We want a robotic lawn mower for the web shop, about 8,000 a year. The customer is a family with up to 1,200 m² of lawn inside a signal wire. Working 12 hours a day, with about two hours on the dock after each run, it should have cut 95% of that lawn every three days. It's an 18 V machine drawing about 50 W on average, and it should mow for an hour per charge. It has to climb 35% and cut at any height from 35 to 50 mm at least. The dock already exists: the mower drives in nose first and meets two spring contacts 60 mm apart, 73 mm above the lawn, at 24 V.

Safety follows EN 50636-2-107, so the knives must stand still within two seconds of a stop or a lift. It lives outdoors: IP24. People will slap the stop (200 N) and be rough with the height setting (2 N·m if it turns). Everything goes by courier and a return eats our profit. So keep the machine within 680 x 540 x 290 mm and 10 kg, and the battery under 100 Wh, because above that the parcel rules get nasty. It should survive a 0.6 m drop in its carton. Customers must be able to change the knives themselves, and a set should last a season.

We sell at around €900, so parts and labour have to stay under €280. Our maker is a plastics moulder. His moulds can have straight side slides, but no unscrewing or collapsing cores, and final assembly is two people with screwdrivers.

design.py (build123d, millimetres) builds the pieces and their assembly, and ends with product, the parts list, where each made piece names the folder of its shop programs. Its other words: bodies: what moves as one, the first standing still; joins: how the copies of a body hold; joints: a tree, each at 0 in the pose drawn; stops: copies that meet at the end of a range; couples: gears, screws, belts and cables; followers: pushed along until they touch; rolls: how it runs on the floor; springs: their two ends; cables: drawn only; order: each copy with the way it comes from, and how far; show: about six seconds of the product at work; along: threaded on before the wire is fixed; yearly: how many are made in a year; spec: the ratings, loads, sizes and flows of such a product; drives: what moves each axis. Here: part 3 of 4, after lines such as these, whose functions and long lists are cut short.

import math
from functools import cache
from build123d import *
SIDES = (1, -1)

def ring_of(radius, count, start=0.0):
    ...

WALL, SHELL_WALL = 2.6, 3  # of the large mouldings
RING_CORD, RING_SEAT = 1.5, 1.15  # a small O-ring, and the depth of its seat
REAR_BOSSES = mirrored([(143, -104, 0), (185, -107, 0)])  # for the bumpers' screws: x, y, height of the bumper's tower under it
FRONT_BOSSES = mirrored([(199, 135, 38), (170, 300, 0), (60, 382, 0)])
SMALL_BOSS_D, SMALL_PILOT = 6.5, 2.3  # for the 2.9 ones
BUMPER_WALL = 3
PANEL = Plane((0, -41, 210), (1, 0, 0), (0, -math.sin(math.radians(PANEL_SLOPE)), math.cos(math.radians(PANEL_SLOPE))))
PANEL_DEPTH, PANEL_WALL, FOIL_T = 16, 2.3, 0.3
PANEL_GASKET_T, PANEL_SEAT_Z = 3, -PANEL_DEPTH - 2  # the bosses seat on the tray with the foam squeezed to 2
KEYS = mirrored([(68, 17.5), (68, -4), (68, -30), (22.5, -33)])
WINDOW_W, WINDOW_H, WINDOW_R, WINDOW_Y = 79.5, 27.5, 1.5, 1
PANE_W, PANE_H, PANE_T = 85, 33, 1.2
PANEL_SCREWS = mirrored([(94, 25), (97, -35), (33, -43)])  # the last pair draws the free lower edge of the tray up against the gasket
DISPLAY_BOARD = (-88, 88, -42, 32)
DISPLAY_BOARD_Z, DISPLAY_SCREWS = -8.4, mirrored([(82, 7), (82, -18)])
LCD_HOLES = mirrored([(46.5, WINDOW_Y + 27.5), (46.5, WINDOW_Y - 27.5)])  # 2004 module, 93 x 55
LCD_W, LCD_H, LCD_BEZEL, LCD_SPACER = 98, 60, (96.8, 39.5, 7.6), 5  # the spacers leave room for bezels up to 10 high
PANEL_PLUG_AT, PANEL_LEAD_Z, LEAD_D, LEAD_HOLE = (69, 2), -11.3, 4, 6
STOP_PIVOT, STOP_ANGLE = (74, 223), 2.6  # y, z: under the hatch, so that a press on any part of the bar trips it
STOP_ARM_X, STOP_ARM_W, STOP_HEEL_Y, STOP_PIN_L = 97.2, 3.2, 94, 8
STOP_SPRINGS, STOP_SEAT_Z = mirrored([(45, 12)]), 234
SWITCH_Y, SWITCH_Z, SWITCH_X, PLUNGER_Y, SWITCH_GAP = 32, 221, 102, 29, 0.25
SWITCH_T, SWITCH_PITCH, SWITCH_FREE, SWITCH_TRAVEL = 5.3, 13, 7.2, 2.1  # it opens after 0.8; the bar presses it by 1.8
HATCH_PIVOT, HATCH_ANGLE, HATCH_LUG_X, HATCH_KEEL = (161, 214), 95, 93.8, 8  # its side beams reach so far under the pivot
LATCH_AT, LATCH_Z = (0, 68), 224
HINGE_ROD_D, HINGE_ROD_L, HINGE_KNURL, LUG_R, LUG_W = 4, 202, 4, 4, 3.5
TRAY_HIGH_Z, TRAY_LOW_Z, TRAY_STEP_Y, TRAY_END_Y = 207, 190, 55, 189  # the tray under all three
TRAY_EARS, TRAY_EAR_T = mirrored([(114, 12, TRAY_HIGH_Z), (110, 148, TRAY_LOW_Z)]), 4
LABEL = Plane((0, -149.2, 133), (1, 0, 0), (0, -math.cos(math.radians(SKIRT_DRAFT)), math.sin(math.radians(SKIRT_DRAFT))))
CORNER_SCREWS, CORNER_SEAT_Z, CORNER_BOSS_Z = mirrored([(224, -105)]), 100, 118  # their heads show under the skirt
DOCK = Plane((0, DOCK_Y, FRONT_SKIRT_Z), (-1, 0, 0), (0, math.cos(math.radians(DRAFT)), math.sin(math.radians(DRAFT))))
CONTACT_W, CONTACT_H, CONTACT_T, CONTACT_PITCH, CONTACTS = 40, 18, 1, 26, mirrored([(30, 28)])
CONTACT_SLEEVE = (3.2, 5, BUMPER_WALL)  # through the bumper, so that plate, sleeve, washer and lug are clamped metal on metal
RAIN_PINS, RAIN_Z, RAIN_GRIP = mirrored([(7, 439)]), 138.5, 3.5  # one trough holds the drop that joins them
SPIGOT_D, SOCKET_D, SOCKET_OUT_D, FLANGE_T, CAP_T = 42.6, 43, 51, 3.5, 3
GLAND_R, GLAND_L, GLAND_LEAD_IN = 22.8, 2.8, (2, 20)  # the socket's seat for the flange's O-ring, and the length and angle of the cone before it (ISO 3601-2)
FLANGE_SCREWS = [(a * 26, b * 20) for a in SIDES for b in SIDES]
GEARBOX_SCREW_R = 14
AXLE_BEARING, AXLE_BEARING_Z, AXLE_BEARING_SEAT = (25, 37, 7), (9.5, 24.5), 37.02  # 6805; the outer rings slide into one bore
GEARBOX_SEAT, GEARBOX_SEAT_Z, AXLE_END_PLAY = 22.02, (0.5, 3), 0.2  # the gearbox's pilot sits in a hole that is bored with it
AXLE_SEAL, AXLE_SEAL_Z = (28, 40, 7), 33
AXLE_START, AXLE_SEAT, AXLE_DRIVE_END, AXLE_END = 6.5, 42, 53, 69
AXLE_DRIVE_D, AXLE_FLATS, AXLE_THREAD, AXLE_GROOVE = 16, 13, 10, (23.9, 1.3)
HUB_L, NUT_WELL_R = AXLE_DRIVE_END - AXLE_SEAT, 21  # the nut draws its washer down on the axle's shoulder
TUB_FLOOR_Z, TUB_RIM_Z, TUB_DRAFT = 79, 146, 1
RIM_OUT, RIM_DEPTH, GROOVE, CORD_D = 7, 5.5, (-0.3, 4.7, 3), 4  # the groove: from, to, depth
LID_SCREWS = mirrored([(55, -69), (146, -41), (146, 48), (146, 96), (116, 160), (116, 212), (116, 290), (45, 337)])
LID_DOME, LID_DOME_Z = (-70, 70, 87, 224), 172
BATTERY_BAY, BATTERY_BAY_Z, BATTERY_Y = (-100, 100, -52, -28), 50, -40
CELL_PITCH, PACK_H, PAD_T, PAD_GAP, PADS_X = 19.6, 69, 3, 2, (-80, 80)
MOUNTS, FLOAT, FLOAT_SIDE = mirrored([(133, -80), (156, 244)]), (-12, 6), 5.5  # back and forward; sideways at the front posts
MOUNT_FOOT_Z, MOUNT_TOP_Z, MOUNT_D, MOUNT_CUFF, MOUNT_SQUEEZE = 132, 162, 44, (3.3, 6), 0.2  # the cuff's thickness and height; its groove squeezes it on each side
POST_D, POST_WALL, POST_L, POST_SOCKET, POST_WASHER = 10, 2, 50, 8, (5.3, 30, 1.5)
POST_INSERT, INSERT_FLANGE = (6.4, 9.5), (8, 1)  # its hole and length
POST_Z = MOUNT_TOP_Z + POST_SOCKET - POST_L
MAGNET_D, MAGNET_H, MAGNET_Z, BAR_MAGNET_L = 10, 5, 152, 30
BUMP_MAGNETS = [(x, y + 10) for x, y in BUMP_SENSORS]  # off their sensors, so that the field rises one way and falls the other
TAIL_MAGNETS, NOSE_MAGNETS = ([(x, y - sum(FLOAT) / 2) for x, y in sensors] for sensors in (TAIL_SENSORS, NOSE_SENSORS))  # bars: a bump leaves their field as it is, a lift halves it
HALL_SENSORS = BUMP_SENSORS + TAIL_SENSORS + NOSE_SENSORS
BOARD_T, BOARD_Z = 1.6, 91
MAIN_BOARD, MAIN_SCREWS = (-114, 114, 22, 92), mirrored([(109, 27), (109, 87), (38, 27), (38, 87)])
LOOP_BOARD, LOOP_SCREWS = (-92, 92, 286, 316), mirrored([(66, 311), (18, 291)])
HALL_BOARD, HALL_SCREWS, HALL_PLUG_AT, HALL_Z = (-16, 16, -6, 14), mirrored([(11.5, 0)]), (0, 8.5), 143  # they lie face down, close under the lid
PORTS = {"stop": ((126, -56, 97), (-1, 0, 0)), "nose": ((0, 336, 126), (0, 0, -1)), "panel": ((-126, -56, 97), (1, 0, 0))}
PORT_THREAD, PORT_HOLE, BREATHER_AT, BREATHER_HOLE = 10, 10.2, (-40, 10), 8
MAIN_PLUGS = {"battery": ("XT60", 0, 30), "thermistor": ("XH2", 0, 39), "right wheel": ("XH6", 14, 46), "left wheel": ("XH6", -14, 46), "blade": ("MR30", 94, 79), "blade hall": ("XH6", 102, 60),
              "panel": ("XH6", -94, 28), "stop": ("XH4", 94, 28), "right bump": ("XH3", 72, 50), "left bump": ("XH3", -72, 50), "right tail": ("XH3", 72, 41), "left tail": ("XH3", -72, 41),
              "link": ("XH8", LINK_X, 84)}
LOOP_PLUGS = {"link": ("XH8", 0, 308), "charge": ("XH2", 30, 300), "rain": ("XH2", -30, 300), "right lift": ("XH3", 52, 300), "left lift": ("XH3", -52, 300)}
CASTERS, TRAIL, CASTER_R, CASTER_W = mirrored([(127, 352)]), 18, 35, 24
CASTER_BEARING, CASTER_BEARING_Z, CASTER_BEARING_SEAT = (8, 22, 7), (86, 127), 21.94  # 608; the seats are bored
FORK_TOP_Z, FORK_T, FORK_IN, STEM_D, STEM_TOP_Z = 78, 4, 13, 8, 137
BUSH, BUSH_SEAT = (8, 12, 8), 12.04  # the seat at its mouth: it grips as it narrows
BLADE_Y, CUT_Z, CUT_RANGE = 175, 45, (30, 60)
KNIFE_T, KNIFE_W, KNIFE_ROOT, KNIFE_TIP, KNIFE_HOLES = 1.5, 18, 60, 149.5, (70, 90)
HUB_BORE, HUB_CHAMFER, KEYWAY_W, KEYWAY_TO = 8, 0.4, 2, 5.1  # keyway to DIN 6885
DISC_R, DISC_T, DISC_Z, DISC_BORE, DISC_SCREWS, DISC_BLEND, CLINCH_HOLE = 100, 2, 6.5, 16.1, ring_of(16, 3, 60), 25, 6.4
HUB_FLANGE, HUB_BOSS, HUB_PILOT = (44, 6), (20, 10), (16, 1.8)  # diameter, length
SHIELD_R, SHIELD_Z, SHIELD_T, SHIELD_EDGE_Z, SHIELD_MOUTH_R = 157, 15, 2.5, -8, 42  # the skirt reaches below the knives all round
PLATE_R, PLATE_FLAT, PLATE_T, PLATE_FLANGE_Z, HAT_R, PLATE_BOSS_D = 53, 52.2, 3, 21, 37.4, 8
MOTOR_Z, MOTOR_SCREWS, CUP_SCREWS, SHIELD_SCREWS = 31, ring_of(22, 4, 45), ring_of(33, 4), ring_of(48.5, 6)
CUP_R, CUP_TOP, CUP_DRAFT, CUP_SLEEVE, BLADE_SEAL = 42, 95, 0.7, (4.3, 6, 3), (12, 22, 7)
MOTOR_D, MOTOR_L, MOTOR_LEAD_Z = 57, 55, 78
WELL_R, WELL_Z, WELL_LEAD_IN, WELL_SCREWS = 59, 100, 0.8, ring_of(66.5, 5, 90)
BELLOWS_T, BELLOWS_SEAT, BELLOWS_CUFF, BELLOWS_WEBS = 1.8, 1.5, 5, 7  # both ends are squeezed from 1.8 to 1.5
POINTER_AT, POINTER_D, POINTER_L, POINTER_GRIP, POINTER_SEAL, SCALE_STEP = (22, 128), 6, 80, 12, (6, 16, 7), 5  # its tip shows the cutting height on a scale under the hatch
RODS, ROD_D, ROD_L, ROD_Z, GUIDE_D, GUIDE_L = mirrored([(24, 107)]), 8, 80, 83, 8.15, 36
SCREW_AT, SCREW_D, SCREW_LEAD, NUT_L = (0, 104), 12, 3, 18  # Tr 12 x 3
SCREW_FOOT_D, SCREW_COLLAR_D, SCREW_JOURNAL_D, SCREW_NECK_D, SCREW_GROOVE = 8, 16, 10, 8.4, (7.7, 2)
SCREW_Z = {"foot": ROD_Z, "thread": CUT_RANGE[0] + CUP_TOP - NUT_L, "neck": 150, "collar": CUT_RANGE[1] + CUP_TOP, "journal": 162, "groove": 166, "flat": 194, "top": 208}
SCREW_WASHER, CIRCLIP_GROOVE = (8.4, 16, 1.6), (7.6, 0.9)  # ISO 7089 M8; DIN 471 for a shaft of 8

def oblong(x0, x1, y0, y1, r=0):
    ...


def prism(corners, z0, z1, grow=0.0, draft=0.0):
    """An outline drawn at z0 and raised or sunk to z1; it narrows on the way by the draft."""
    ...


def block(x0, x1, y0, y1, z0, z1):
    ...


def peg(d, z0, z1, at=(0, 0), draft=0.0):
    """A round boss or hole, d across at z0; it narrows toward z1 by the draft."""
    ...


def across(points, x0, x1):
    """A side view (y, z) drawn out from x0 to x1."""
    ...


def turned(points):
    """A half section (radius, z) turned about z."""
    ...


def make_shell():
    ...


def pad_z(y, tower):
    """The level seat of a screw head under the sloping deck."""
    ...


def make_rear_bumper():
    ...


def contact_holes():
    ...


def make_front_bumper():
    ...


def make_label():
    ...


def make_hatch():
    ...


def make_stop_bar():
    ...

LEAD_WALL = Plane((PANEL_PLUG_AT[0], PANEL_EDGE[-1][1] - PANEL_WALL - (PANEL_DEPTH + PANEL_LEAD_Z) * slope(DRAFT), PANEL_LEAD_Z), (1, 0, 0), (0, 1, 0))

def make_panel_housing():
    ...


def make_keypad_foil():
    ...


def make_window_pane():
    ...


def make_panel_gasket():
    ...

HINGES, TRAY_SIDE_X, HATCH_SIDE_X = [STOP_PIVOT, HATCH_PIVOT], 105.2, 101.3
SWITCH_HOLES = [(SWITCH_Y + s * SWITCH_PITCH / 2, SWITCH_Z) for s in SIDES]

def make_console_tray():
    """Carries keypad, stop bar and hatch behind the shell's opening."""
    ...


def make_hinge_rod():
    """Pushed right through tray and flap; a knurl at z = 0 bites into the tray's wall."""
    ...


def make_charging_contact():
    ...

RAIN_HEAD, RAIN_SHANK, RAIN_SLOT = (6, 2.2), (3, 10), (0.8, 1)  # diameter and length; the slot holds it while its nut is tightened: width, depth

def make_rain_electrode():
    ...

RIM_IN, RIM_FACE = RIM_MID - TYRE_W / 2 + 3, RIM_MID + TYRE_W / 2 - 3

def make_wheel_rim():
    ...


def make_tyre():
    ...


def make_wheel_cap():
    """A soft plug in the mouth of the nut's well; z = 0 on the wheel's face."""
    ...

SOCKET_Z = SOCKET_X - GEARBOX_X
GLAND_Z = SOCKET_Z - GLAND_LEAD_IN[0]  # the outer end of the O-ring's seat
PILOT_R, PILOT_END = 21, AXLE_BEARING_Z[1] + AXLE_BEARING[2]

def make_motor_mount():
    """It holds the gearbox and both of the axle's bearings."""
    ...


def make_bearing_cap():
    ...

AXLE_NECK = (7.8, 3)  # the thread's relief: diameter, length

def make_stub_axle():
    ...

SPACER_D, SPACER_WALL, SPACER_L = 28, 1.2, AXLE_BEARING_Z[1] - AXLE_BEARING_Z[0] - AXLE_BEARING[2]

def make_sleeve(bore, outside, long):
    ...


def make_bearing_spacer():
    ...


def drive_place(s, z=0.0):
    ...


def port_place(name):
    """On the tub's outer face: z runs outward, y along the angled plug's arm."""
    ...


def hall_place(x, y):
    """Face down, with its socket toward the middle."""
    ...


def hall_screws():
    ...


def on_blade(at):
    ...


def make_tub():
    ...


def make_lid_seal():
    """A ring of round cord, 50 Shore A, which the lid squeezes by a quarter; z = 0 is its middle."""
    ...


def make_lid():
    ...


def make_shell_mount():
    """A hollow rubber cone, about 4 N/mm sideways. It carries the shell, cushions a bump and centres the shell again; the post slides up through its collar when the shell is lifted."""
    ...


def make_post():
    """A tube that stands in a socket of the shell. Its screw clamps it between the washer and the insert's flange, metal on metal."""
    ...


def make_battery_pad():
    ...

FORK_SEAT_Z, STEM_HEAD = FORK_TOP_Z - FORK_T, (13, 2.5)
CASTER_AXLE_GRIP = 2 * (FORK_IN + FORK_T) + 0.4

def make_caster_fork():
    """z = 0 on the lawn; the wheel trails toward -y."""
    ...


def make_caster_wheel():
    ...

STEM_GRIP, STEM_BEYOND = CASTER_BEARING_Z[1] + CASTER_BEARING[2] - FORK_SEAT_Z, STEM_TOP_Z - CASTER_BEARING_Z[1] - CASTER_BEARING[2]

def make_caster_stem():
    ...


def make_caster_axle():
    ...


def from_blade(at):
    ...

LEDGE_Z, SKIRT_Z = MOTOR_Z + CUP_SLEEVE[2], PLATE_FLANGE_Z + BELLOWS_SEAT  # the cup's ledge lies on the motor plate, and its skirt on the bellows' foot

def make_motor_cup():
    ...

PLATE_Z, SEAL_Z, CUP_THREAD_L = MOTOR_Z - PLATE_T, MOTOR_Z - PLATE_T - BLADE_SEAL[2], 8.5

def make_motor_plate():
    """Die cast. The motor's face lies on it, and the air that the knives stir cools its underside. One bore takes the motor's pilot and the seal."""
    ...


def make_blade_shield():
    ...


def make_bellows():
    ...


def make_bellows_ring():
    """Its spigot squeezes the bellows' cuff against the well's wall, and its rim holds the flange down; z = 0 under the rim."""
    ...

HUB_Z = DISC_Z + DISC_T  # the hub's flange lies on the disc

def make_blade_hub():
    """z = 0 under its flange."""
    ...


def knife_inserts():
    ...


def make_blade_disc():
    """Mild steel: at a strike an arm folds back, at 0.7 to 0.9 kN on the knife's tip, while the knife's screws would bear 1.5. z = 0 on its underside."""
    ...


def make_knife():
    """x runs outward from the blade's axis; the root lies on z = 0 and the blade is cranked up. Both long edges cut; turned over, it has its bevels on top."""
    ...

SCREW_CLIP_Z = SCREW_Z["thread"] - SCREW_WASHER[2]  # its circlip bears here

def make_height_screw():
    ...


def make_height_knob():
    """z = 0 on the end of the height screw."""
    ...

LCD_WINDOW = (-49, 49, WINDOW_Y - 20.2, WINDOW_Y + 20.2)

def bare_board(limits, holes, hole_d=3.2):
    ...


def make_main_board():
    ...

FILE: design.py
def make_loop_board():
    return bare_board(LOOP_BOARD, LOOP_SCREWS)


def make_hall_board():
    return bare_board(HALL_BOARD, HALL_SCREWS)


def make_display_board():
    with BuildPart() as board:
        add(bare_board(DISPLAY_BOARD, DISPLAY_SCREWS + LCD_HOLES, 2.7))
        add(prism(oblong(*LCD_WINDOW, 1), 0, BOARD_T), mode=Mode.SUBTRACT)
        add([peg(SMALL_BOSS_D + 1.5, 0, BOARD_T, at) for at in PANEL_SCREWS], mode=Mode.SUBTRACT)  # notches for the housing's bosses
    return board.part


# ---------------------------------------------------------------- standard parts and bought units
STANDING, HANGING = (Align.CENTER, Align.CENTER, Align.MIN), (Align.CENTER, Align.CENTER, Align.MAX)


def hexagon(flats, z0, z1):
    return prism([(x, y, 0) for x, y in ring_of(flats / math.sqrt(3), 6)], z0, z1)


def cross_recess(d, top):
    return [Rot(0, 0, a) * across([(-0.5 * d, top + 0.1), (0, top - 0.55 * d), (0.5 * d, top + 0.1)], -0.1 * d, 0.1 * d) for a in (0, 90)]


@cache
def make_tapping_screw(d, long):
    head, high = 0.95 * d, 0.83 * d
    with BuildPart() as screw:
        add(turned([(0, -long), (0.1 * d, -long), (d / 2, 0.8 * d - long), (d / 2, 0), (head, 0), (head, 0.58 * high), (0.65 * head, high), (0, high)]))
        add(cross_recess(d, high), mode=Mode.SUBTRACT)
    return screw.part


@cache
def make_machine_screw(kind, d, long):
    """kind: "button" (ISO 7380), "cap" (ISO 4762) or "pan" (ISO 7045)."""
    head, high, crown, key = {"button": (0.95 * d, 0.55 * d, 0.4, 0.6 * d), "cap": (2.75, d, 0.9, 2.5), "pan": (2.8, 0.8 * d, 0.57, 0)}[kind]
    rim = {"button": [(head, 0.15 * high), (0.9 * head, 0.4 * high)], "cap": [(head, 0.9 * high)], "pan": [(head, 0.45 * high)]}[kind]
    with BuildPart() as screw:
        add(turned([(0, -long), (0.39 * d, -long), (d / 2, 0.12 * d - long), (d / 2, 0), (head, 0), *rim, (crown * head, high), (0, high)]))
        add(hexagon(key, 0.45 * high, high) if key else cross_recess(d, high), mode=Mode.SUBTRACT)
    return screw.part


@cache
def make_nut(d, flats, high, collar=0.0):
    with BuildPart() as nut:
        add(hexagon(flats, 0, high))
        if collar:
            add(turned([(0, high), (0.47 * flats, high), (0.4 * flats, high + collar), (0, high + collar)]))
        Hole(d / 2)
    return nut.part


def make_post_insert():
    """M5, as set: its knurl, 7.1 across, has melted into the hole. z = 0 on the flange's face."""
    (hole, long), (flange, thick) = POST_INSERT, INSERT_FLANGE
    with BuildPart() as insert:
        add([peg(flange, 0, thick), peg(hole, 0, long)])
        Hole(5 / 2)
    return insert.part


def make_clinch_nut():
    with BuildPart() as nut:  # M5
        add([peg(8.7, 0, 2), peg(CLINCH_HOLE, 0, -0.9)])
        Hole(5 / 2)
    return nut.part


def make_bar_magnet():
    with BuildPart() as magnet:
        Box(MAGNET_D, BAR_MAGNET_L, MAGNET_H, align=STANDING)
        chamfer(magnet.edges(), 0.2)
    return magnet.part


def make_pin(d, long):
    with BuildPart() as pin:
        Cylinder(d / 2, long, align=STANDING)
        chamfer(pin.edges().filter_by(GeomType.CIRCLE), d / 10)
    return pin.part


def make_disc(d, high):
    with BuildPart() as disc:
        Cylinder(d / 2, high, align=STANDING)
        chamfer(disc.edges().filter_by(GeomType.CIRCLE), min(0.2, d / 20))
    return disc.part


def make_o_ring(bore, cord):
    with BuildPart() as ring:
        Torus((bore + cord) / 2, cord / 2)
    return ring.part


def make_bearing_ring(size, inner):
    bore, outside, wide = size
    race = bore + 0.32 * (outside - bore)
    return make_sleeve(bore, race, wide) if inner else make_sleeve(race + 0.1, outside, wide)


def make_circlip(groove, thick, lug_h, back, hole, lug_w, gap):
    """DIN 471, sprung into its groove."""
    inner, apart = groove / 2, gap / 2 + lug_w / 2
    with BuildPart() as ring:
        with BuildSketch():
            with Locations((0, 0.2 * back)):
                Circle(inner + 0.8 * back)
            with Locations((-apart, -0.6 * inner), (apart, -0.6 * inner)):
                Rectangle(lug_w, inner + lug_h, align=(Align.CENTER, Align.MAX))
            Circle(inner + lug_h, mode=Mode.INTERSECT)
            Circle(inner, mode=Mode.SUBTRACT)
            Rectangle(gap, inner + 2 * lug_h, align=(Align.CENTER, Align.MAX), mode=Mode.SUBTRACT)
            down = math.sqrt((inner + lug_h - hole) ** 2 - apart**2)
            with Locations((-apart, -down), (apart, -down)):
                Circle(hole / 2, mode=Mode.SUBTRACT)
        extrude(amount=thick)
    return ring.part


def make_shaft_seal(bore, outside, wide):
    """Its air side lies on z = 0."""
    r, h = bore / 2, (outside - bore) / 2
    ring = [(0.93, 0), (1, 0.1), (1, 0.9), (0.93, 1), (0.76, 1), (0.72, 0.95), (0.72, 0.28)]
    lip = [(0.3, 0.28), (0.25, 0.42), (0.4, 0.6), (0.4, 0.75), (0.36, 0.88), (0.3, 0.95), (0.23, 0.95), (0, 0.72), (0.205, 0.28), (0.2, 0.18), (0, 0.1), (0, 0.04), (0.22, 0)]
    with BuildPart() as seal:
        add(turned([(r + a * h, b * wide) for a, b in ring] + [(r + a * wide, b * wide) for a, b in lip]))
    return seal.part


GEAR_L, CAN_L, ENCODER_L, MOTOR_PLUG_OFF = 39.5, 57, 14, 7  # planetary gear motor, 36 across


def make_gearbox():
    with BuildPart() as box:
        add(peg(36, 0, -GEAR_L))
        chamfer(box.edges().filter_by(GeomType.CIRCLE), 0.4)
        with BuildSketch(Plane.XY.offset(-8), Plane.XY.offset(2 - GEAR_L)):  # joints of cover, ring gear and motor flange
            Circle(18)
            Circle(17.6, mode=Mode.SUBTRACT)
        extrude(amount=0.5, mode=Mode.SUBTRACT)
        add(peg(22, 0, 2.5))
        add([peg(8.2, 3, -7), *(peg(3, 0, -7, at) for at in ring_of(GEARBOX_SCREW_R, 4, 45))], mode=Mode.SUBTRACT)
    return box.part


def make_wheel_motor():
    end = -GEAR_L - CAN_L
    with BuildPart() as motor:
        add(peg(35.8, -GEAR_L, end))
        fillet(motor.edges().group_by(Axis.Z)[0], 1)
        add([peg(32.2, end, end - ENCODER_L), block(-7.5, 7.5, MOTOR_PLUG_OFF - 2.5, MOTOR_PLUG_OFF + 2.5, end - ENCODER_L, end - ENCODER_L - 4.5)])  # encoder and plug
    return motor.part


def make_gearbox_shaft():
    with BuildPart() as shaft:
        add(peg(8, -7, 20))
        chamfer(shaft.edges().group_by(Axis.Z)[-1], 0.4)
        add(block(3, 5, -5, 5, 5, 20), mode=Mode.SUBTRACT)
    return shaft.part


SHAFT_END, SHAFT_STEP, KEY_Z, KEY_L = 7.2, HUB_Z + HUB_BOSS[1], 9.5, 8  # the blade motor's shaft, over the lower knives


def make_blade_motor():
    """z = 0 on its face."""
    with BuildPart() as motor:
        add(peg(MOTOR_D, 0, MOTOR_L))
        chamfer(motor.edges().filter_by(GeomType.CIRCLE), 1)
        with BuildSketch(Plane.XY.offset(10), Plane.XY.offset(MOTOR_L - 15)):  # joints of the end shields
            Circle(MOTOR_D / 2)
            Circle(MOTOR_D / 2 - 0.5, mode=Mode.SUBTRACT)
        extrude(amount=0.6, mode=Mode.SUBTRACT)
        lead = MOTOR_LEAD_Z - MOTOR_Z
        add([peg(21.9, 0, -2), block(20, MOTOR_D / 2 + 2, -7.5, 7.5, lead - 4, lead + 4)])
        add([peg(BLADE_SEAL[0] + 0.2, -2, 20), *(peg(4, 0, 8, at) for at in MOTOR_SCREWS)], mode=Mode.SUBTRACT)
    return motor.part


def make_blade_shaft():
    r = BLADE_SEAL[0] / 2
    with BuildPart() as shaft:  # a cone of 22 degrees leads the seal's lip up from the hub's shoulder
        add(turned([(2, SHAFT_END), (3.6, SHAFT_END), (4, SHAFT_END + 0.4), (4, SHAFT_STEP), (r - 1, SHAFT_STEP), (r, SEAL_Z), (r, MOTOR_Z + 20), (0, MOTOR_Z + 20), (0, SHAFT_END + 11), (2, SHAFT_END + 11)]))
        add(block(2.8, 5, -KEYWAY_W / 2, KEYWAY_W / 2, KEY_Z, KEY_Z + KEY_L), mode=Mode.SUBTRACT)
    return shaft.part


def make_key():
    with BuildPart() as key:
        Box(KEYWAY_W, KEYWAY_W, KEY_L, align=STANDING)
    return key.part


CELLS_X, CELL_L, HOLDER_LIP = [CELL_PITCH * (k - 4.5) for k in range(10)], 65, 2  # five pairs of 18650 cells in series


def make_cell():
    with BuildPart() as cell:
        add(turned([(0, 0), (8.8, 0), (9.2, 0.5), (9.2, 63.3), (8.8, 63.8), (3.3, 63.8), (3.3, CELL_L), (0, CELL_L)]))
    return cell.part


def make_cell_holder():
    with BuildPart() as holder:
        add(prism(oblong(-99.6, 99.6, -11.6, 11.6, 3), 0, 12))
        add([peg(18.4, HOLDER_LIP, 12, (x, 0)) for x in CELLS_X] + [block(-93, 93, -4.2, 4.2, HOLDER_LIP - 0.3, HOLDER_LIP)], mode=Mode.SUBTRACT)
    return holder.part


def make_cell_strip(cells):
    with BuildPart() as strip:
        Box((cells - 1) * CELL_PITCH + 8, 8, 0.2, align=HANGING)
    return strip.part


def make_protection_board():
    with BuildPart() as board:
        add([block(-64, 64, -10, 10, 0, BOARD_T), block(-40, -30, -3, 3, 0, 3), block(-8, 8, 2, 10, 0, 7), *(block(x, x + 6.5, -7, 3, 0, 3.9) for x in (20, 30, 40))])
    return board.part


def connector_size(kind):
    """Width, depth and height of a socket, and the height of its plug's top."""
    return {"XT60": (15.6, 8.2, 16, 24), "MR30": (13.8, 5.4, 9, 21)}.get(kind) or (2.5 * (int(kind[2:]) - 1) + 4.9, 5.8, 7, 10)


@cache
def make_socket(kind):
    w, d, h, _ = connector_size(kind)
    with BuildPart() as socket:
        add(block(-w / 2, w / 2, -d / 2, d / 2, 0, h))
        add([block(0.8 - w / 2, w / 2 - 0.8, 0.8 - d / 2, d / 2 - 0.8, 2, h), block(-0.8, 0.8, -d, 0, 3.5, h)], mode=Mode.SUBTRACT)
    return socket.part


@cache
def make_plug(kind):
    w, d, _, top = connector_size(kind)
    with BuildPart() as plug:
        add([block(0.8 - w / 2, w / 2 - 0.8, 0.78 - d / 2, d / 2 - 0.78, 2, top), block(-0.7, 0.7, -d / 2, 0, 4, top), block(-w / 2, w / 2, 0.8 - d / 2, d / 2 - 0.8, top - 1, top)])  # body, key and grip
    return plug.part


def make_breather():
    r = BREATHER_HOLE / 2
    with BuildPart() as vent:  # a grommet that a membrane closes; z = 0 under the lid
        add(turned([(2, -3), (r - 0.5, -3), (r + 0.6, -0.8), (r + 0.6, 0), (r, 0), (r, WALL), (r + 2, WALL), (r + 2, WALL + 1), (r + 0.5, WALL + 2), (0, WALL + 2.2), (0, WALL + 1.7), (2, WALL + 1.7)]))
    return vent.part


def make_grommet():
    r, bore = LEAD_HOLE / 2, LEAD_D / 2
    with BuildPart() as grommet:  # z = 0 on the wall's inner face
        add(turned([(bore, -1.2), (r + 0.2, -1.2), (r + 0.7, 0), (r, 0), (r, PANEL_WALL), (r + 1.4, PANEL_WALL), (r + 1.4, PANEL_WALL + 0.8), (r + 0.6, PANEL_WALL + 1.4), (bore, PANEL_WALL + 1.4)]))
    return grommet.part


PORT_FLANGE, PORT_TAIL, PORT_MATE, PORT_DEEP, PORT_NUT = (15, 3), 12, 8, 6.5, (12, 2.5)  # M8 connector to IEC 61076-2-104
PORT_PLUG_D, PORT_BEND_Z, PORT_ARM = 10, 13.4, 22


def make_port_socket():
    """z = 0 on the tub's wall; an O-ring lies in its flange."""
    r, (flange, high) = PORT_THREAD / 2, PORT_FLANGE
    with BuildPart() as socket:
        add(turned([(0, -PORT_TAIL), (r, -PORT_TAIL), (r, RING_SEAT), (r + 2, RING_SEAT), (r + 2, 0), (flange / 2, 0), (flange / 2, high - 0.5), (flange / 2 - 0.5, high), (0, high)]))
        add(peg(PORT_MATE, high, high - PORT_DEEP - 0.5), mode=Mode.SUBTRACT)
    return socket.part


def make_port_plug():
    """As it sits in its socket; the lead leaves along y."""
    face, r, bend = PORT_FLANGE[1], PORT_PLUG_D / 2, Plane((0, 0, PORT_BEND_Z), z_dir=(0, 1, 0)).location
    with BuildPart() as plug:
        add(turned([(0, face - PORT_DEEP), (PORT_MATE / 2, face - PORT_DEEP), (PORT_MATE / 2, face), (r, face), (r, face + 4.5), (r - 1, face + 4.5), (r - 1, PORT_BEND_Z), (0, PORT_BEND_Z)]))
        add(bend * turned([(0, -r), (r - 1, -r), (r, 1 - r), (r, PORT_ARM - 9), (r - 0.7, PORT_ARM), (0, PORT_ARM)]))
    return plug.part


CLIP_D, CLIP_W, CLIP_T, CLIP_REACH = 4, 10, 1.2, 10


def make_p_clip():
    """Its legs lie on z = 0, round the screw; the wires run along y, at x = -CLIP_REACH."""
    axis, r = Plane((-CLIP_REACH, -CLIP_W / 2, CLIP_D / 2 + CLIP_T), z_dir=(0, 1, 0)).location, CLIP_W / 2
    with BuildPart() as clip:
        add([prism([(-CLIP_REACH, -r, 0), (r, -r, 4), (r, r, 4), (-CLIP_REACH, r, 0)], 0, 2 * CLIP_T), axis * peg(CLIP_D + 2 * CLIP_T, 0, CLIP_W)])
        add([axis * peg(CLIP_D, 0, CLIP_W), peg(4.4, 0, 3)], mode=Mode.SUBTRACT)
    return clip.part


TERMINAL_T, TERMINAL_L, TERMINAL_UP = 0.8, 14.5, 2.1


def make_ring_terminal():
    with BuildPart() as terminal:  # its barrel points along y
        add([peg(5.7, 0, TERMINAL_T), block(-1.6, 1.6, 0, 6, 0, TERMINAL_T), Solid.make_cylinder(2, TERMINAL_L - 4.5, Plane((0, 4.5, TERMINAL_UP), z_dir=(0, 1, 0)))])
        Hole(3.2 / 2)
    return terminal.part


def make_lcd_board():
    with BuildPart() as board:  # z = 0 on its front
        add([block(-LCD_W / 2, LCD_W / 2, -LCD_H / 2, LCD_H / 2, -BOARD_T, 0), *(peg(16, -1, -3.6, (s * LCD_W / 5, -2)) for s in SIDES)])
        with Locations(*[(x, y - WINDOW_Y) for x, y in LCD_HOLES]):
            Hole(3 / 2)
    return board.part


def make_lcd_bezel():
    w, h, front = LCD_BEZEL
    with BuildPart() as bezel:
        add(block(-w / 2, w / 2, -h / 2, h / 2, 0, front))
        add([block(0.5 - w / 2, w / 2 - 0.5, 0.5 - h / 2, h / 2 - 0.5, 0, front - 0.5), block(-38.5, 38.5, -12.6, 12.6, 0, front)], mode=Mode.SUBTRACT)
    return bezel.part

def make_lcd_glass():
    w, h, front = LCD_BEZEL
    with BuildPart() as glass:
        add(block(0.5 - w / 2, w / 2 - 0.5, 0.5 - h / 2, h / 2 - 0.5, 0, front - 0.5))
    return glass.part


LCD_PINS = (-39 + 7.5 * 2.54, WINDOW_Y + 27.5)  # the middle of its row of 16


def make_lcd_header():
    with BuildPart() as header:
        Box(16 * 2.54, 2.5, LCD_SPACER, align=STANDING)
    return header.part


def make_key_switch():
    with BuildPart() as switch:
        add([block(-3, 3, -3, 3, 0, 3.5), peg(3.5, 3.5, 7)])
    return switch.part


SWITCH_FOOT = 8  # its potted lead leaves so far under its holes
PLUNGER = Plane((SWITCH_Y - PLUNGER_Y, 0, SWITCH_T / 2), z_dir=(0, 1, 0)).location


def make_switch_case():
    """Sealed microswitch, a broad side on z = 0, the origin between its holes, the plunger toward y."""
    with BuildPart() as case:
        add([block(-9.25, 9.25, -3, 4.6, 0, SWITCH_T), block(-4, 4, -SWITCH_FOOT, 0, 0, SWITCH_T)])
        add([PLUNGER * peg(1.9, 1, 5), *(peg(3.3, 0, SWITCH_T, (s * SWITCH_PITCH / 2, 0)) for s in SIDES)], mode=Mode.SUBTRACT)
    return case.part


def make_switch_plunger():
    with BuildPart() as plunger:
        add(PLUNGER * peg(1.8, 3.4, SWITCH_FREE))
        fillet(plunger.edges().group_by(Axis.Y)[-1], 0.4)
    return plunger.part


LATCH_D, LATCH_L, LATCH_ROD, LATCH_OUT, LATCH_TRAVEL = 10, 40, 6.5, 2.5, 14


def make_latch_barrel():
    r, bore = LATCH_D / 2, LATCH_ROD / 2 + 0.1
    with BuildPart() as barrel:
        add(turned([(0, -LATCH_L), (r - 0.8, -LATCH_L), (r - 0.15, 0.8 - LATCH_L), (r - 0.15, -8), (r + 0.02, -7), (r + 0.02, 0), (6.25, 0), (6.25, 0.6), (bore, 0.6), (bore, 2 - LATCH_L), (0, 2 - LATCH_L)]))
    return barrel.part


def make_latch_plunger():
    with BuildPart() as plunger:
        add(peg(LATCH_ROD, LATCH_OUT, LATCH_OUT - 2 * LATCH_TRAVEL))
    return plunger.part


def make_latch_strike():
    with BuildPart() as strike:
        add(peg(15, LATCH_OUT, LATCH_OUT + 1.5))
    return strike.part


SPRING_D, SPRING_WIRE, SPRING_COILS, SPRING_FREE, SPRING_L = 8, 0.7, 10, 32, STOP_SEAT_Z - TRAY_HIGH_Z


def make_stop_spring():
    return make_sleeve(SPRING_D - 2 * SPRING_WIRE, SPRING_D, SPRING_L)


# ---------------------------------------------------------------- where the pieces sit
FLIP, MIRROR_FLIP = Rot(180, 0, 0), Rot(0, 180, 0)  # upside down, about x and about y
CUTTER, ON_PANEL, ON_DOCK = Pos(0, BLADE_Y, CUT_Z), PANEL.location, DOCK.location
LID_TOP_Z, BOARD_TOP_Z = TUB_RIM_Z + WALL, BOARD_Z + BOARD_T
PACK_Z = BATTERY_BAY_Z + WALL + PAD_GAP
LCD_Z = DISPLAY_BOARD_Z - LCD_SPACER
WASHERS = {"wheel": (10.5, 30, 2.5), "hub": (4.3, 12, 3), "shield": (4.3, 12, 1), "contact": (3.2, 9, 0.8), "panel": (3.2, 7, 0.5)}  # hole, outside, thickness
KEY_X, CLIPS = 3.8, FRONT_BOSSES[-2:]
HUB_END_Z = HUB_Z - HUB_PILOT[1]
CONTACT_BACK = -BUMPER_WALL - WASHERS["contact"][2]
STRIPS = [(2, 0.5, 0), (4, 3.5, 0), (4, 7.5, 0), (4, 1.5, 1), (4, 5.5, 1), (2, 8.5, 1)]  # cells that it joins, middle in cell pitches, on top


def socket_place(kind, x, y):
    _, deep, high, _ = connector_size(kind)
    return Plane((x, MAIN_BOARD[3] - high, BOARD_TOP_Z + deep / 2), (1, 0, 0), (0, 1, 0)).location if kind == "MR30" else Pos(x, y, BOARD_TOP_Z)


def connector_places(kind):
    """The sockets of one kind: on the main board, on the loop board, and on the Hall boards."""
    places = [socket_place(*plug) for plug in (*MAIN_PLUGS.values(), *LOOP_PLUGS.values()) if plug[0] == kind]
    return places + [hall_place(*at) * Pos(*HALL_PLUG_AT, BOARD_T) for at in HALL_SENSORS if kind == "XH3"]


def along_x(x, y, z, way=1):
    return Location(Plane((x, y, z), (0, way, 0), (way, 0, 0)))


def caster_axle_place(at, x, way=1):
    return along_x(at[0] + x, at[1] - TRAIL, CASTER_R, way)


def switch_place(s):
    return Location(Plane((s * (SWITCH_X - SWITCH_T / 2) + SWITCH_T / 2, SWITCH_Y, SWITCH_Z), (0, -1, 0), (-1, 0, 0)))


def knife_place(k):
    """Every second knife is turned over, so that it cuts on the lower level."""
    return CUTTER * Rot(0, 0, 90 * k) * (Pos(0, 0, DISC_Z - KNIFE_T) if k % 2 else Pos(0, 0, DISC_Z) * FLIP)


def pack_place(x, up, rise):
    """A place in the battery, counted from its lower face, or from its upper one."""
    return Pos(x, BATTERY_Y, PACK_Z + PACK_H - rise) * FLIP if up else Pos(x, BATTERY_Y, PACK_Z + rise)


def wired(x):
    """The inner screw of each charging contact takes its wire."""
    return abs(x) < CONTACTS[0][0]


PANEL_SOCKET = ON_PANEL * Location(Plane((*PANEL_PLUG_AT, PANEL_LEAD_Z), (-1, 0, 0), (0, 1, 0)))
*FOUR_POLE_PORTS, PANEL_PORT = map(port_place, PORTS)
TERMINALS = [ON_DOCK * Pos(x, y, CONTACT_BACK) * MIRROR_FLIP for x, y in contact_holes() if wired(x)] + [Pos(*at, RAIN_Z - RAIN_GRIP) * FLIP for at in RAIN_PINS]

if __name__ == "__main__":
    long_screw, short_screw = make_tapping_screw(4.2, 16), make_tapping_screw(2.9, 9.5)
    axle_inner, axle_outer = (make_bearing_ring(AXLE_BEARING, inner) for inner in (True, False))
    caster_inner, caster_outer = (make_bearing_ring(CASTER_BEARING, inner) for inner in (True, False))
    small_circlip, bush, small_nut = make_circlip(CIRCLIP_GROOVE[0], 0.8, 3.2, 1.5, 1.2, 2.4, 1.8), make_sleeve(*BUSH), make_nut(3, 5.5, 2.4, 1.6)
    assembly = Compound(children=[
        Pos() * make_tub(),  # Tub-1
        Pos() * make_lid(),  # Lid-1
        Pos(0, 0, TUB_RIM_Z - GROOVE[2] / 2) * make_lid_seal(),  # Lid seal-1
        *[Pos(*at, LID_TOP_Z) * long_screw for at in LID_SCREWS],  # Lid screw
        *[place * make_port_socket() for place in FOUR_POLE_PORTS],  # Port socket
        *[place * make_port_plug() for place in FOUR_POLE_PORTS],  # Port plug
        PANEL_PORT * make_port_socket(),  # Panel port socket-1
        PANEL_PORT * make_port_plug(),  # Panel port plug-1
        *[port_place(name) * Pos(0, 0, RING_SEAT / 2) * make_o_ring(PORT_THREAD, RING_CORD) for name in PORTS],  # Port O-ring
        *[port_place(name) * Pos(0, 0, -WALL) * FLIP * make_nut(PORT_THREAD, *PORT_NUT) for name in PORTS],  # Port nut
        Pos(*BREATHER_AT, TUB_RIM_Z) * make_breather(),  # Breather-1
        *[drive_place(s) * make_motor_mount() for s in SIDES],  # Motor mount
        *[drive_place(s) * make_gearbox() for s in SIDES],  # Gearbox
        *[drive_place(s) * make_wheel_motor() for s in SIDES],  # Wheel motor
        *[drive_place(s) * make_gearbox_shaft() for s in SIDES],  # Gearbox shaft
        *[drive_place(s, GEARBOX_SEAT_Z[1]) * Pos(*at) * make_machine_screw("cap", 3, 8) for s in SIDES for at in ring_of(GEARBOX_SCREW_R, 4, 45)],  # Gearbox screw
        *[drive_place(s) * make_stub_axle() for s in SIDES],  # Stub axle
        *[drive_place(s, z) * axle_inner for s in SIDES for z in AXLE_BEARING_Z],  # Axle bearing inner ring
        *[drive_place(s, z) * axle_outer for s in SIDES for z in AXLE_BEARING_Z],  # Axle bearing outer ring
        *[drive_place(s, AXLE_BEARING_Z[1] - SPACER_L) * make_bearing_spacer() for s in SIDES],  # Bearing spacer
        *[drive_place(s, AXLE_BEARING_Z[0]) * FLIP * make_circlip(AXLE_GROOVE[0], 1.2, 4.4, 3, 2, 4, 4.2) for s in SIDES],  # Axle circlip
        *[drive_place(s) * make_bearing_cap() for s in SIDES],  # Bearing cap
        *[drive_place(s, SOCKET_Z + FLANGE_T + RING_SEAT / 2) * make_o_ring(2 * PILOT_R, RING_CORD) for s in SIDES],  # Cap O-ring
        *[drive_place(s, AXLE_SEAL_Z + AXLE_SEAL[2]) * FLIP * make_shaft_seal(*AXLE_SEAL) for s in SIDES],  # Axle seal
        *[drive_place(s, GLAND_Z - GLAND_L / 2) * make_o_ring(42, 2) for s in SIDES],  # Flange O-ring
        *[drive_place(s, SOCKET_Z + FLANGE_T + CAP_T) * Pos(*at) * long_screw for s in SIDES for at in FLANGE_SCREWS],  # Flange screw
        *[drive_place(s, AXLE_SEAT) * make_wheel_rim() for s in SIDES],  # Wheel rim
        *[drive_place(s, AXLE_SEAT) * make_tyre() for s in SIDES],  # Tyre
        *[drive_place(s, AXLE_SEAT + HUB_L) * make_sleeve(*WASHERS["wheel"]) for s in SIDES],  # Wheel washer
        *[drive_place(s, AXLE_SEAT + HUB_L + WASHERS["wheel"][2]) * make_nut(AXLE_THREAD, 16, 8.4, 3) for s in SIDES],  # Wheel nut
        *[drive_place(s, AXLE_SEAT + RIM_FACE) * make_wheel_cap() for s in SIDES],  # Wheel cap
        *[Pos(*at) * make_caster_fork() for at in CASTERS],  # Caster fork
        *[Pos(*at, FORK_SEAT_Z) * make_caster_stem() for at in CASTERS],  # Caster stem
        *[Pos(*at, z) * caster_inner for at in CASTERS for z in CASTER_BEARING_Z],  # Caster bearing inner ring
        *[Pos(*at, z) * caster_outer for at in CASTERS for z in CASTER_BEARING_Z],  # Caster bearing outer ring
        *[Pos(*at, FORK_SEAT_Z + STEM_GRIP) * small_circlip for at in CASTERS],  # Stem circlip
        *[caster_axle_place(at, -FORK_IN - FORK_T) * make_caster_axle() for at in CASTERS],  # Caster axle
        *[caster_axle_place(at, CASTER_AXLE_GRIP - FORK_IN - FORK_T) * small_circlip for at in CASTERS],  # Caster circlip
        *[caster_axle_place(at, 0) * make_caster_wheel() for at in CASTERS],  # Caster wheel
        *[caster_axle_place(at, s * (CASTER_W / 2 + 0.5), -s) * bush for at in CASTERS for s in SIDES],  # Caster bush
        *[Pos(*at, ROD_Z) * make_disc(ROD_D, ROD_L) for at in RODS],  # Guide rod
        CUTTER * make_motor_cup(),  # Motor cup-1
        CUTTER * make_motor_plate(),  # Motor plate-1
        *[CUTTER * Pos(*at, MOTOR_Z) * make_sleeve(*CUP_SLEEVE) for at in CUP_SCREWS],  # Cup sleeve
        *[CUTTER * Pos(*at, LEDGE_Z) * make_machine_screw("button", 4, 10) for at in CUP_SCREWS],  # Cup screw
        Pos(*POINTER_AT, CUT_Z + CUP_TOP - POINTER_GRIP) * make_pin(POINTER_D, POINTER_L),  # Height pointer-1
        Pos(*POINTER_AT, LID_DOME_Z + POINTER_SEAL[2]) * FLIP * make_shaft_seal(*POINTER_SEAL),  # Pointer seal-1
        *[CUTTER * Pos(*at, MOTOR_Z - RING_SEAT / 2) * make_o_ring(4.5, RING_CORD) for at in MOTOR_SCREWS],  # Motor O-ring
        CUTTER * Pos(0, 0, MOTOR_Z) * make_blade_motor(),  # Blade motor-1
        CUTTER * make_blade_shaft(),  # Blade motor shaft-1
        CUTTER * Pos(0, 0, SEAL_Z) * make_shaft_seal(*BLADE_SEAL),  # Blade seal-1
        CUTTER * make_blade_shield(),  # Blade shield-1
        *[CUTTER * Pos(*at, SHIELD_Z) * FLIP * make_sleeve(*WASHERS["shield"]) for at in SHIELD_SCREWS],  # Shield washer
        *[CUTTER * Pos(*at, SHIELD_Z - WASHERS["shield"][2]) * FLIP * make_machine_screw("button", 4, 6) for at in SHIELD_SCREWS],  # Shield screw
        *[CUTTER * Pos(*at, PLATE_Z) * FLIP * make_machine_screw("button", 4, 10) for at in MOTOR_SCREWS],  # Motor screw
        CUTTER * Pos(0, 0, PLATE_FLANGE_Z) * make_bellows(),  # Bellows-1
        Pos(0, BLADE_Y, WELL_Z + BELLOWS_SEAT) * make_bellows_ring(),  # Bellows ring-1
        *[Pos(*on_blade(at), WELL_Z + BELLOWS_SEAT + WALL) * long_screw for at in WELL_SCREWS],  # Ring screw
        CUTTER * Pos(KEY_X, 0, KEY_Z) * make_key(),  # Key-1
        CUTTER * Pos(0, 0, HUB_Z) * make_blade_hub(),  # Blade hub-1
        CUTTER * Pos(0, 0, HUB_END_Z) * FLIP * make_sleeve(*WASHERS["hub"]),  # Hub washer-1
        CUTTER * Pos(0, 0, HUB_END_Z - WASHERS["hub"][2]) * FLIP * make_machine_screw("button", 4, 12),  # Hub screw-1
        CUTTER * Pos(0, 0, DISC_Z) * make_blade_disc(),  # Blade disc-1
        *[CUTTER * Pos(*at, DISC_Z) * FLIP * make_machine_screw("button", 4, 8) for at in DISC_SCREWS],  # Disc screw
        *[CUTTER * Pos(*at, DISC_Z + DISC_T) * make_clinch_nut() for at in knife_inserts()],  # Knife insert
        *[knife_place(k) * make_knife() for k in range(4)],  # Knife
        *[CUTTER * Pos(*at, DISC_Z - KNIFE_T) * FLIP * make_machine_screw("button", 5, 6) for at in knife_inserts()],  # Knife screw
        Pos(*SCREW_AT) * make_height_screw(),  # Height screw-1
        Pos(*SCREW_AT, SCREW_Z["groove"] + SCREW_GROOVE[1] / 2) * make_o_ring(7.5, RING_CORD),  # Screw O-ring-1
        Pos(*SCREW_AT, SCREW_CLIP_Z) * make_sleeve(*SCREW_WASHER),  # Screw washer-1
        Pos(*SCREW_AT, SCREW_CLIP_Z) * FLIP * small_circlip,  # Screw circlip-1
        Pos(*SCREW_AT, SCREW_Z["top"]) * make_height_knob(),  # Height knob-1
        Pos(*SCREW_AT, SCREW_Z["top"] + WALL) * make_machine_screw("button", 4, 8),  # Knob screw-1
        *[Pos(x, BATTERY_Y, z) * make_battery_pad() for z in (PACK_Z - PAD_GAP, PACK_Z + PACK_H) for x in PADS_X],  # Battery pad
        *[pack_place(0, up, 0) * make_cell_holder() for up in (0, 1)],  # Battery holder
        *[pack_place(x, k // 2 % 2, HOLDER_LIP) * make_cell() for k, x in enumerate(CELLS_X)],  # Battery cell
        *[pack_place(CELLS_X[0] + CELL_PITCH * mid, up, HOLDER_LIP) * make_cell_strip(2) for cells, mid, up in STRIPS if cells == 2],  # Battery end strip
        *[pack_place(CELLS_X[0] + CELL_PITCH * mid, up, HOLDER_LIP) * make_cell_strip(4) for cells, mid, up in STRIPS if cells == 4],  # Battery strip
        Pos(0, BATTERY_Y, PACK_Z + PACK_H) * make_protection_board(),  # Battery protection board-1
        Pos(0, 0, BOARD_Z) * make_main_board(),  # Main board-1
        Pos(0, 0, BOARD_Z) * make_loop_board(),  # Loop board-1
        *[Pos(*at, BOARD_TOP_Z) * short_screw for at in MAIN_SCREWS + LOOP_SCREWS],  # Board screw
        *[hall_place(*at) * make_hall_board() for at in HALL_SENSORS],  # Hall board
        *[Pos(*at, HALL_Z) * short_screw for at in hall_screws()],  # Hall board screw
        socket_place(*MAIN_PLUGS["battery"]) * make_socket("XT60"),  # Socket XT60-1
        socket_place(*MAIN_PLUGS["battery"]) * make_plug("XT60"),  # Plug XT60-1
        socket_place(*MAIN_PLUGS["blade"]) * make_socket("MR30"),  # Socket MR30-1
        socket_place(*MAIN_PLUGS["blade"]) * make_plug("MR30"),  # Plug MR30-1
        *[place * make_socket("XH2") for place in connector_places("XH2")],  # Socket XH2
        *[place * make_plug("XH2") for place in connector_places("XH2")],  # Plug XH2
        *[place * make_socket("XH3") for place in connector_places("XH3")],  # Socket XH3
        *[place * make_plug("XH3") for place in connector_places("XH3")],  # Plug XH3
        *[place * make_socket("XH4") for place in connector_places("XH4")],  # Socket XH4
        *[place * make_plug("XH4") for place in connector_places("XH4")],  # Plug XH4
        *[place * make_socket("XH6") for place in connector_places("XH6")],  # Socket XH6
        *[place * make_plug("XH6") for place in connector_places("XH6")],  # Plug XH6
        *[place * make_socket("XH8") for place in connector_places("XH8")],  # Socket XH8
        *[place * make_plug("XH8") for place in connector_places("XH8")],  # Plug XH8
        *[Pos(*at, MOUNT_FOOT_Z) * make_shell_mount() for at in MOUNTS],  # Shell mount
        *[Pos(*at, POST_Z + POST_L) * make_post_insert() for at in MOUNTS],  # Post insert
        *[Pos(*at, POST_Z) * make_post() for at in MOUNTS],  # Post
        *[Pos(*at, POST_Z) * FLIP * make_sleeve(*POST_WASHER) for at in MOUNTS],  # Post washer
        *[Pos(*at, POST_Z - POST_WASHER[2]) * FLIP * make_machine_screw("button", 5, 60) for at in MOUNTS],  # Post screw
        Pos() * make_shell(),  # Shell-1
        Pos() * make_rear_bumper(),  # Rear bumper-1
        Pos() * make_front_bumper(),  # Front bumper-1
        *[Pos(x, y, pad_z(y, tower) - 2 * CLIP_T * ((x, y, tower) in CLIPS)) * FLIP * long_screw for x, y, tower in REAR_BOSSES + FRONT_BOSSES],  # Bumper screw
        *[Pos(x, y, pad_z(y, tower)) * turn * make_p_clip() for (x, y, tower), turn in zip(CLIPS, (FLIP, MIRROR_FLIP))],  # Wire clip
        *[Pos(*at, CORNER_SEAT_Z) * FLIP * make_tapping_screw(4.2, 32) for at in CORNER_SCREWS],  # Corner screw
        LABEL.location * make_label(),  # Label-1
        *[ON_DOCK * Pos(*at) * make_charging_contact() for at in CONTACTS],  # Charging contact
        *[ON_DOCK * Pos(*at, CONTACT_T) * make_machine_screw("button", 3, 12) for at in contact_holes()],  # Contact screw
        *[ON_DOCK * Pos(*at) * FLIP * make_sleeve(*CONTACT_SLEEVE) for at in contact_holes()],  # Contact sleeve
        *[ON_DOCK * Pos(*at, CONTACT_BACK) * make_sleeve(*WASHERS["contact"]) for at in contact_holes()],  # Contact washer
        *[ON_DOCK * Pos(x, y, CONTACT_BACK - TERMINAL_T * wired(x)) * FLIP * small_nut for x, y in contact_holes()],  # Contact nut
        *[Pos(*at, RAIN_Z) * make_rain_electrode() for at in RAIN_PINS],  # Rain electrode
        *[Pos(*at, RAIN_Z - RAIN_GRIP - TERMINAL_T) * FLIP * small_nut for at in RAIN_PINS],  # Electrode nut
        *[place * make_ring_terminal() for place in TERMINALS],  # Ring terminal
        *[Pos(*at, MAGNET_Z) * make_disc(MAGNET_D, MAGNET_H) for at in BUMP_MAGNETS],  # Magnet
        *[Pos(*at, MAGNET_Z) * make_bar_magnet() for at in TAIL_MAGNETS + NOSE_MAGNETS],  # Lift magnet
        Pos() * make_console_tray(),  # Console tray-1
        *[Pos(x, y, z - TRAY_EAR_T) * FLIP * long_screw for x, y, z in TRAY_EARS],  # Tray screw
        ON_PANEL * make_panel_housing(),  # Panel housing-1
        ON_PANEL * make_keypad_foil(),  # Keypad foil-1
        ON_PANEL * Pos(0, WINDOW_Y, -FOIL_T - PANE_T) * make_window_pane(),  # Window pane-1
        ON_PANEL * Pos(0, 0, PANEL_SEAT_Z) * make_panel_gasket(),  # Panel gasket-1
        *[ON_PANEL * Pos(*at, PANEL_SEAT_Z - WALL) * FLIP * make_sleeve(*WASHERS["panel"]) for at in PANEL_SCREWS],  # Panel washer
        *[ON_PANEL * Pos(*at, PANEL_SEAT_Z - WALL - WASHERS["panel"][2]) * FLIP * short_screw for at in PANEL_SCREWS],  # Panel screw
        ON_PANEL * LEAD_WALL.location * make_grommet(),  # Panel grommet-1
        ON_PANEL * Pos(0, 0, DISPLAY_BOARD_Z) * make_display_board(),  # Display board-1
        *[ON_PANEL * Pos(*at, DISPLAY_BOARD_Z) * FLIP * make_tapping_screw(2.2, 6.5) for at in DISPLAY_SCREWS],  # Display board screw
        *[ON_PANEL * Pos(*at, DISPLAY_BOARD_Z + BOARD_T) * make_key_switch() for at in KEYS],  # Key switch
        PANEL_SOCKET * make_socket("XH6"),  # Panel socket-1
        PANEL_SOCKET * make_plug("XH6"),  # Panel plug-1
        ON_PANEL * Pos(0, WINDOW_Y, LCD_Z) * make_lcd_board(),  # LCD board-1
        ON_PANEL * Pos(0, WINDOW_Y, LCD_Z) * make_lcd_bezel(),  # LCD bezel-1
        ON_PANEL * Pos(0, WINDOW_Y, LCD_Z) * make_lcd_glass(),  # LCD glass-1
        ON_PANEL * Pos(*LCD_PINS, LCD_Z) * make_lcd_header(),  # LCD header-1
        *[ON_PANEL * Pos(*at, LCD_Z) * make_sleeve(2.7, 5, LCD_SPACER) for at in LCD_HOLES],  # LCD spacer
        *[ON_PANEL * Pos(*at, LCD_Z - BOARD_T) * FLIP * make_tapping_screw(2.2, 13) for at in LCD_HOLES],  # LCD screw
        Pos() * make_stop_bar(),  # Stop bar-1
        *[Pos(*at, TRAY_HIGH_Z) * make_stop_spring() for at in STOP_SPRINGS],  # Stop spring
        *[switch_place(s) * make_switch_case() for s in SIDES],  # Stop switch
        *[switch_place(s) * make_switch_plunger() for s in SIDES],  # Stop switch plunger
        *[along_x(s * TRAY_SIDE_X, *at, s) * make_machine_screw("pan", 3, 14) for s in SIDES for at in SWITCH_HOLES],  # Switch screw
        *[along_x(s * (SWITCH_X - SWITCH_T), *at, -s) * small_nut for s in SIDES for at in SWITCH_HOLES],  # Switch nut
        *[along_x(s * TRAY_SIDE_X, *STOP_PIVOT, -s) * make_pin(HINGE_ROD_D, STOP_PIN_L) for s in SIDES],  # Stop pin
        along_x(HATCH_SIDE_X, *HATCH_PIVOT, -1) * make_hinge_rod(),  # Hinge rod-1
        Pos() * make_hatch(),  # Hatch-1
        Pos(*LATCH_AT, LATCH_Z) * make_latch_barrel(),  # Latch barrel-1
        Pos(*LATCH_AT, LATCH_Z) * make_latch_plunger(),  # Latch plunger-1
        Pos(*LATCH_AT, LATCH_Z) * make_latch_strike(),  # Latch strike-1
    ])


# ---------------------------------------------------------------- the product
UP, DOWN, REAR = [0, 0, 1], [0, 0, -1], [0, -1, 0]
OUT_OF_PANEL, BEHIND_PANEL, OUT_OF_DOCK, BEHIND_DOCK = list(PANEL.z_dir), list(-PANEL.z_dir), list(DOCK.z_dir), list(-DOCK.z_dir)
OLIVE, CHARCOAL, BEIGE, BLACK = "#85866a plastic", "#2a2e2e plastic", "#a3956a plastic", "black plastic"
SIDE_NAMES = ("right", "left")
GEAR_MOTOR = "planetary gear motor 36 mm, 24 V, 60 rpm, 3 N m, encoder"
BLADE_MOTOR = "brushless motor 57 mm, 18 V, 90 W, 3400 rpm, 0.25 N m, Hall sensors and thermistor"
BATTERY = "lithium-ion battery pack 5S2P 18650, 18 V, 3 Ah, 20 A, with protection board and thermistor"
LCD = "yellow-green character LCD, 4 lines of 20, 98 x 60, 5 V"
MICROSWITCH = "sealed long-stroke microswitch IP67, 18.5 x 5.3, normally closed, 2 A, with potted lead"
LATCH = "push latch with magnet tip (8 N) and self-adhesive strike, 10 x 40, 14 mm travel"
CONNECTOR_KINDS = ("XH2", "XH3", "XH4", "XH6", "XH8")


def copies(name, last, first=1):
    return [f"{name}-{n}" for n in range(first, last + 1)]


def on_side(k, *names, each=1):
    """The copies of these pieces on the right (k = 0) or on the left (k = 1)."""
    return [copy for name in names for copy in copies(name, (k + 1) * each, k * each + 1)]


def made(material, finish, **more):
    return {"material": material, "finish": finish, **more}


def bought(name, material, finish, grams, **more):
    return {"bought": name, "material": material, "finish": finish, "grams": grams, **more}


def thread(male, d, pitch, z0, z1, at=(0, 0)):
    return {"male": male, "d": d, "pitch": pitch, "from": [*at, z0], "to": [*at, z1]}


def locked_screw(head, d, long):
    pitch = {3: 0.5, 4: 0.7, 5: 0.8}[d]
    return bought(f"{head} head screw M{d} x {long}, hexagon socket, stainless A2, with locking patch", "stainless steel 304", "stainless steel",
                  round(make_machine_screw(head, d, long).volume * 0.0079, 1), threads=[thread(True, d, pitch, 0, -long)])


def port_socket(poles):
    return bought(f"M8 panel socket IP67, {poles}, M10 x 0.75 behind its flange, with wires", "brass, nickel-plated", "nickel", 7,
                  threads=[thread(True, PORT_THREAD, 0.75, 0, -PORT_TAIL), thread(False, PORT_MATE, 1, PORT_FLANGE[1], PORT_FLANGE[1] - PORT_DEEP - 0.5)])


def port_plug(poles):
    return bought(f"M8 angled plug IP67, {poles}, moulded onto its lead", "TPU and brass", BLACK, 6, threads=[thread(True, PORT_MATE, 1, PORT_FLANGE[1], PORT_FLANGE[1] - PORT_DEEP)])


def put(names, way=UP, travel=30):
    return {"put": [names] if isinstance(names, str) else names, "from": way, "travel": travel}


def first(*names):
    return {"put": list(names)}


def sprung_on(names):
    return {"put": names, "in_place": "opened"}


def group(name, steps, way, travel):
    return [{"group": name, "steps": steps}, put("@" + name, way, travel)]


def connectors(word, board):
    """The copies of the sockets or plugs on "main", "loop" or "hall" boards."""
    rows = [("main", size) for size, *_ in MAIN_PLUGS.values()] + [("loop", size) for size, *_ in LOOP_PLUGS.values()] + [("hall", "XH3")] * len(HALL_SENSORS)
    return [f"{word} {size}-{sum(row[1] == size for row in rows[:k + 1])}" for k, (where, size) in enumerate(rows) if where == board]

MADE = {
    "Tub": made("PP-GF30", BLACK), "Lid": made("PP-GF30", BLACK), "Lid seal": made("rubber EPDM", "black rubber"),
    "Motor mount": made("PA6-GF30", BLACK), "Bearing cap": made("PA6-GF30", BLACK), "Bearing spacer": made("stainless steel 304", "stainless steel"),
    "Stub axle": made("stainless steel 303", "stainless steel", threads=[thread(True, AXLE_THREAD, 1.5, AXLE_END, AXLE_DRIVE_END + AXLE_NECK[1])]),
    "Wheel rim": made("PP-GF30", BEIGE), "Tyre": made("TPE", "black rubber"), "Wheel cap": made("TPE", BEIGE),
    "Caster fork": made("PA6-GF30", BLACK), "Caster wheel": made("PP", BLACK), "Caster stem": made("stainless steel 304", "stainless steel"), "Caster axle": made("stainless steel 304", "stainless steel"),
    "Motor cup": made("PP-GF30", BLACK, threads=[thread(False, SCREW_D, SCREW_LEAD, CUP_TOP, CUP_TOP - NUT_L, from_blade(SCREW_AT))]),
    "Motor plate": made("aluminium A380", "aluminium", threads=[*(thread(False, 4, 0.7, MOTOR_Z, MOTOR_Z - CUP_THREAD_L, at) for at in CUP_SCREWS),
                                                                *(thread(False, 4, 0.7, SHIELD_Z, PLATE_FLANGE_Z, at) for at in SHIELD_SCREWS)]),
    "Blade shield": made("PP-GF30", BLACK), "Bellows": made("rubber EPDM", "black rubber"), "Bellows ring": made("PP-GF30", BLACK),
    "Blade hub": made("aluminium 6061-T6", "aluminium", threads=[thread(False, 4, 0.7, 0, HUB_FLANGE[1], at) for at in DISC_SCREWS]),
    "Blade disc": made("galvanised steel DX51D", "zinc steel"), "Knife": made("stainless steel 420", "stainless steel"),
    "Height screw": made("stainless steel 431", "stainless steel", threads=[thread(True, SCREW_D, SCREW_LEAD, SCREW_Z["thread"], SCREW_Z["neck"]), thread(False, 4, 0.7, SCREW_Z["top"], SCREW_Z["top"] - 8)]),
    "Height knob": made("ASA", BLACK), "Battery pad": made("foam", "black foam"), "Shell mount": made("rubber EPDM", "black rubber"), "Post": made("aluminium 6061-T6", "aluminium"),
    "Main board": made("FR4", "green"), "Loop board": made("FR4", "green"), "Hall board": made("FR4", "green"), "Display board": made("FR4", "green"),
    "Shell": made("ASA", OLIVE), "Hatch": made("ASA", OLIVE), "Rear bumper": made("ASA", CHARCOAL), "Front bumper": made("PP", CHARCOAL),
    "Label": made("PET", "#f2c200 plastic"), "Charging contact": made("brass C260", "nickel"),
    "Rain electrode": made("stainless steel 304", "stainless steel", threads=[thread(True, RAIN_SHANK[0], 0.5, -RAIN_SHANK[1], -2)]),
    "Console tray": made("ASA", BLACK), "Panel housing": made("ASA", BLACK), "Keypad foil": made("PET", "#76838a plastic"), "Window pane": made("PC", "clear"),
    "Panel gasket": made("foam", "black foam"), "Stop bar": made("ASA", "#f03c32 plastic"), "Stop spring": made("stainless steel 304", "stainless steel"),
    "Hinge rod": made("stainless steel 304", "stainless steel"),
}
STANDARD = {
    "TAPPING 4.2x16": ["Lid screw", "Flange screw", "Bumper screw", "Tray screw", "Ring screw"], "TAPPING 4.2x32": ["Corner screw"], "TAPPING 2.9x9.5": ["Board screw", "Hall board screw", "Panel screw"],
    "TAPPING 2.2x6.5": ["Display board screw"], "TAPPING 2.2x13": ["LCD screw"], "ISO7045 M3x14": ["Switch screw"],
    "ISO10511 M3": ["Contact nut", "Electrode nut", "Switch nut"], "ISO7040 M10": ["Wheel nut"], "ISO7089 M8": ["Screw washer"], "NYLON M3": ["Panel washer"],
    "CLINCH M5": ["Knife insert"], "ISO2338 8x80": ["Guide rod"], "MAGNET 10x5": ["Magnet"],
    "ORING 42x2": ["Flange O-ring"], "ORING 42x1.5": ["Cap O-ring"], "ORING 10x1.5": ["Port O-ring"], "ORING 7.5x1.5": ["Screw O-ring"], "ORING 4.5x1.5": ["Motor O-ring"],
}
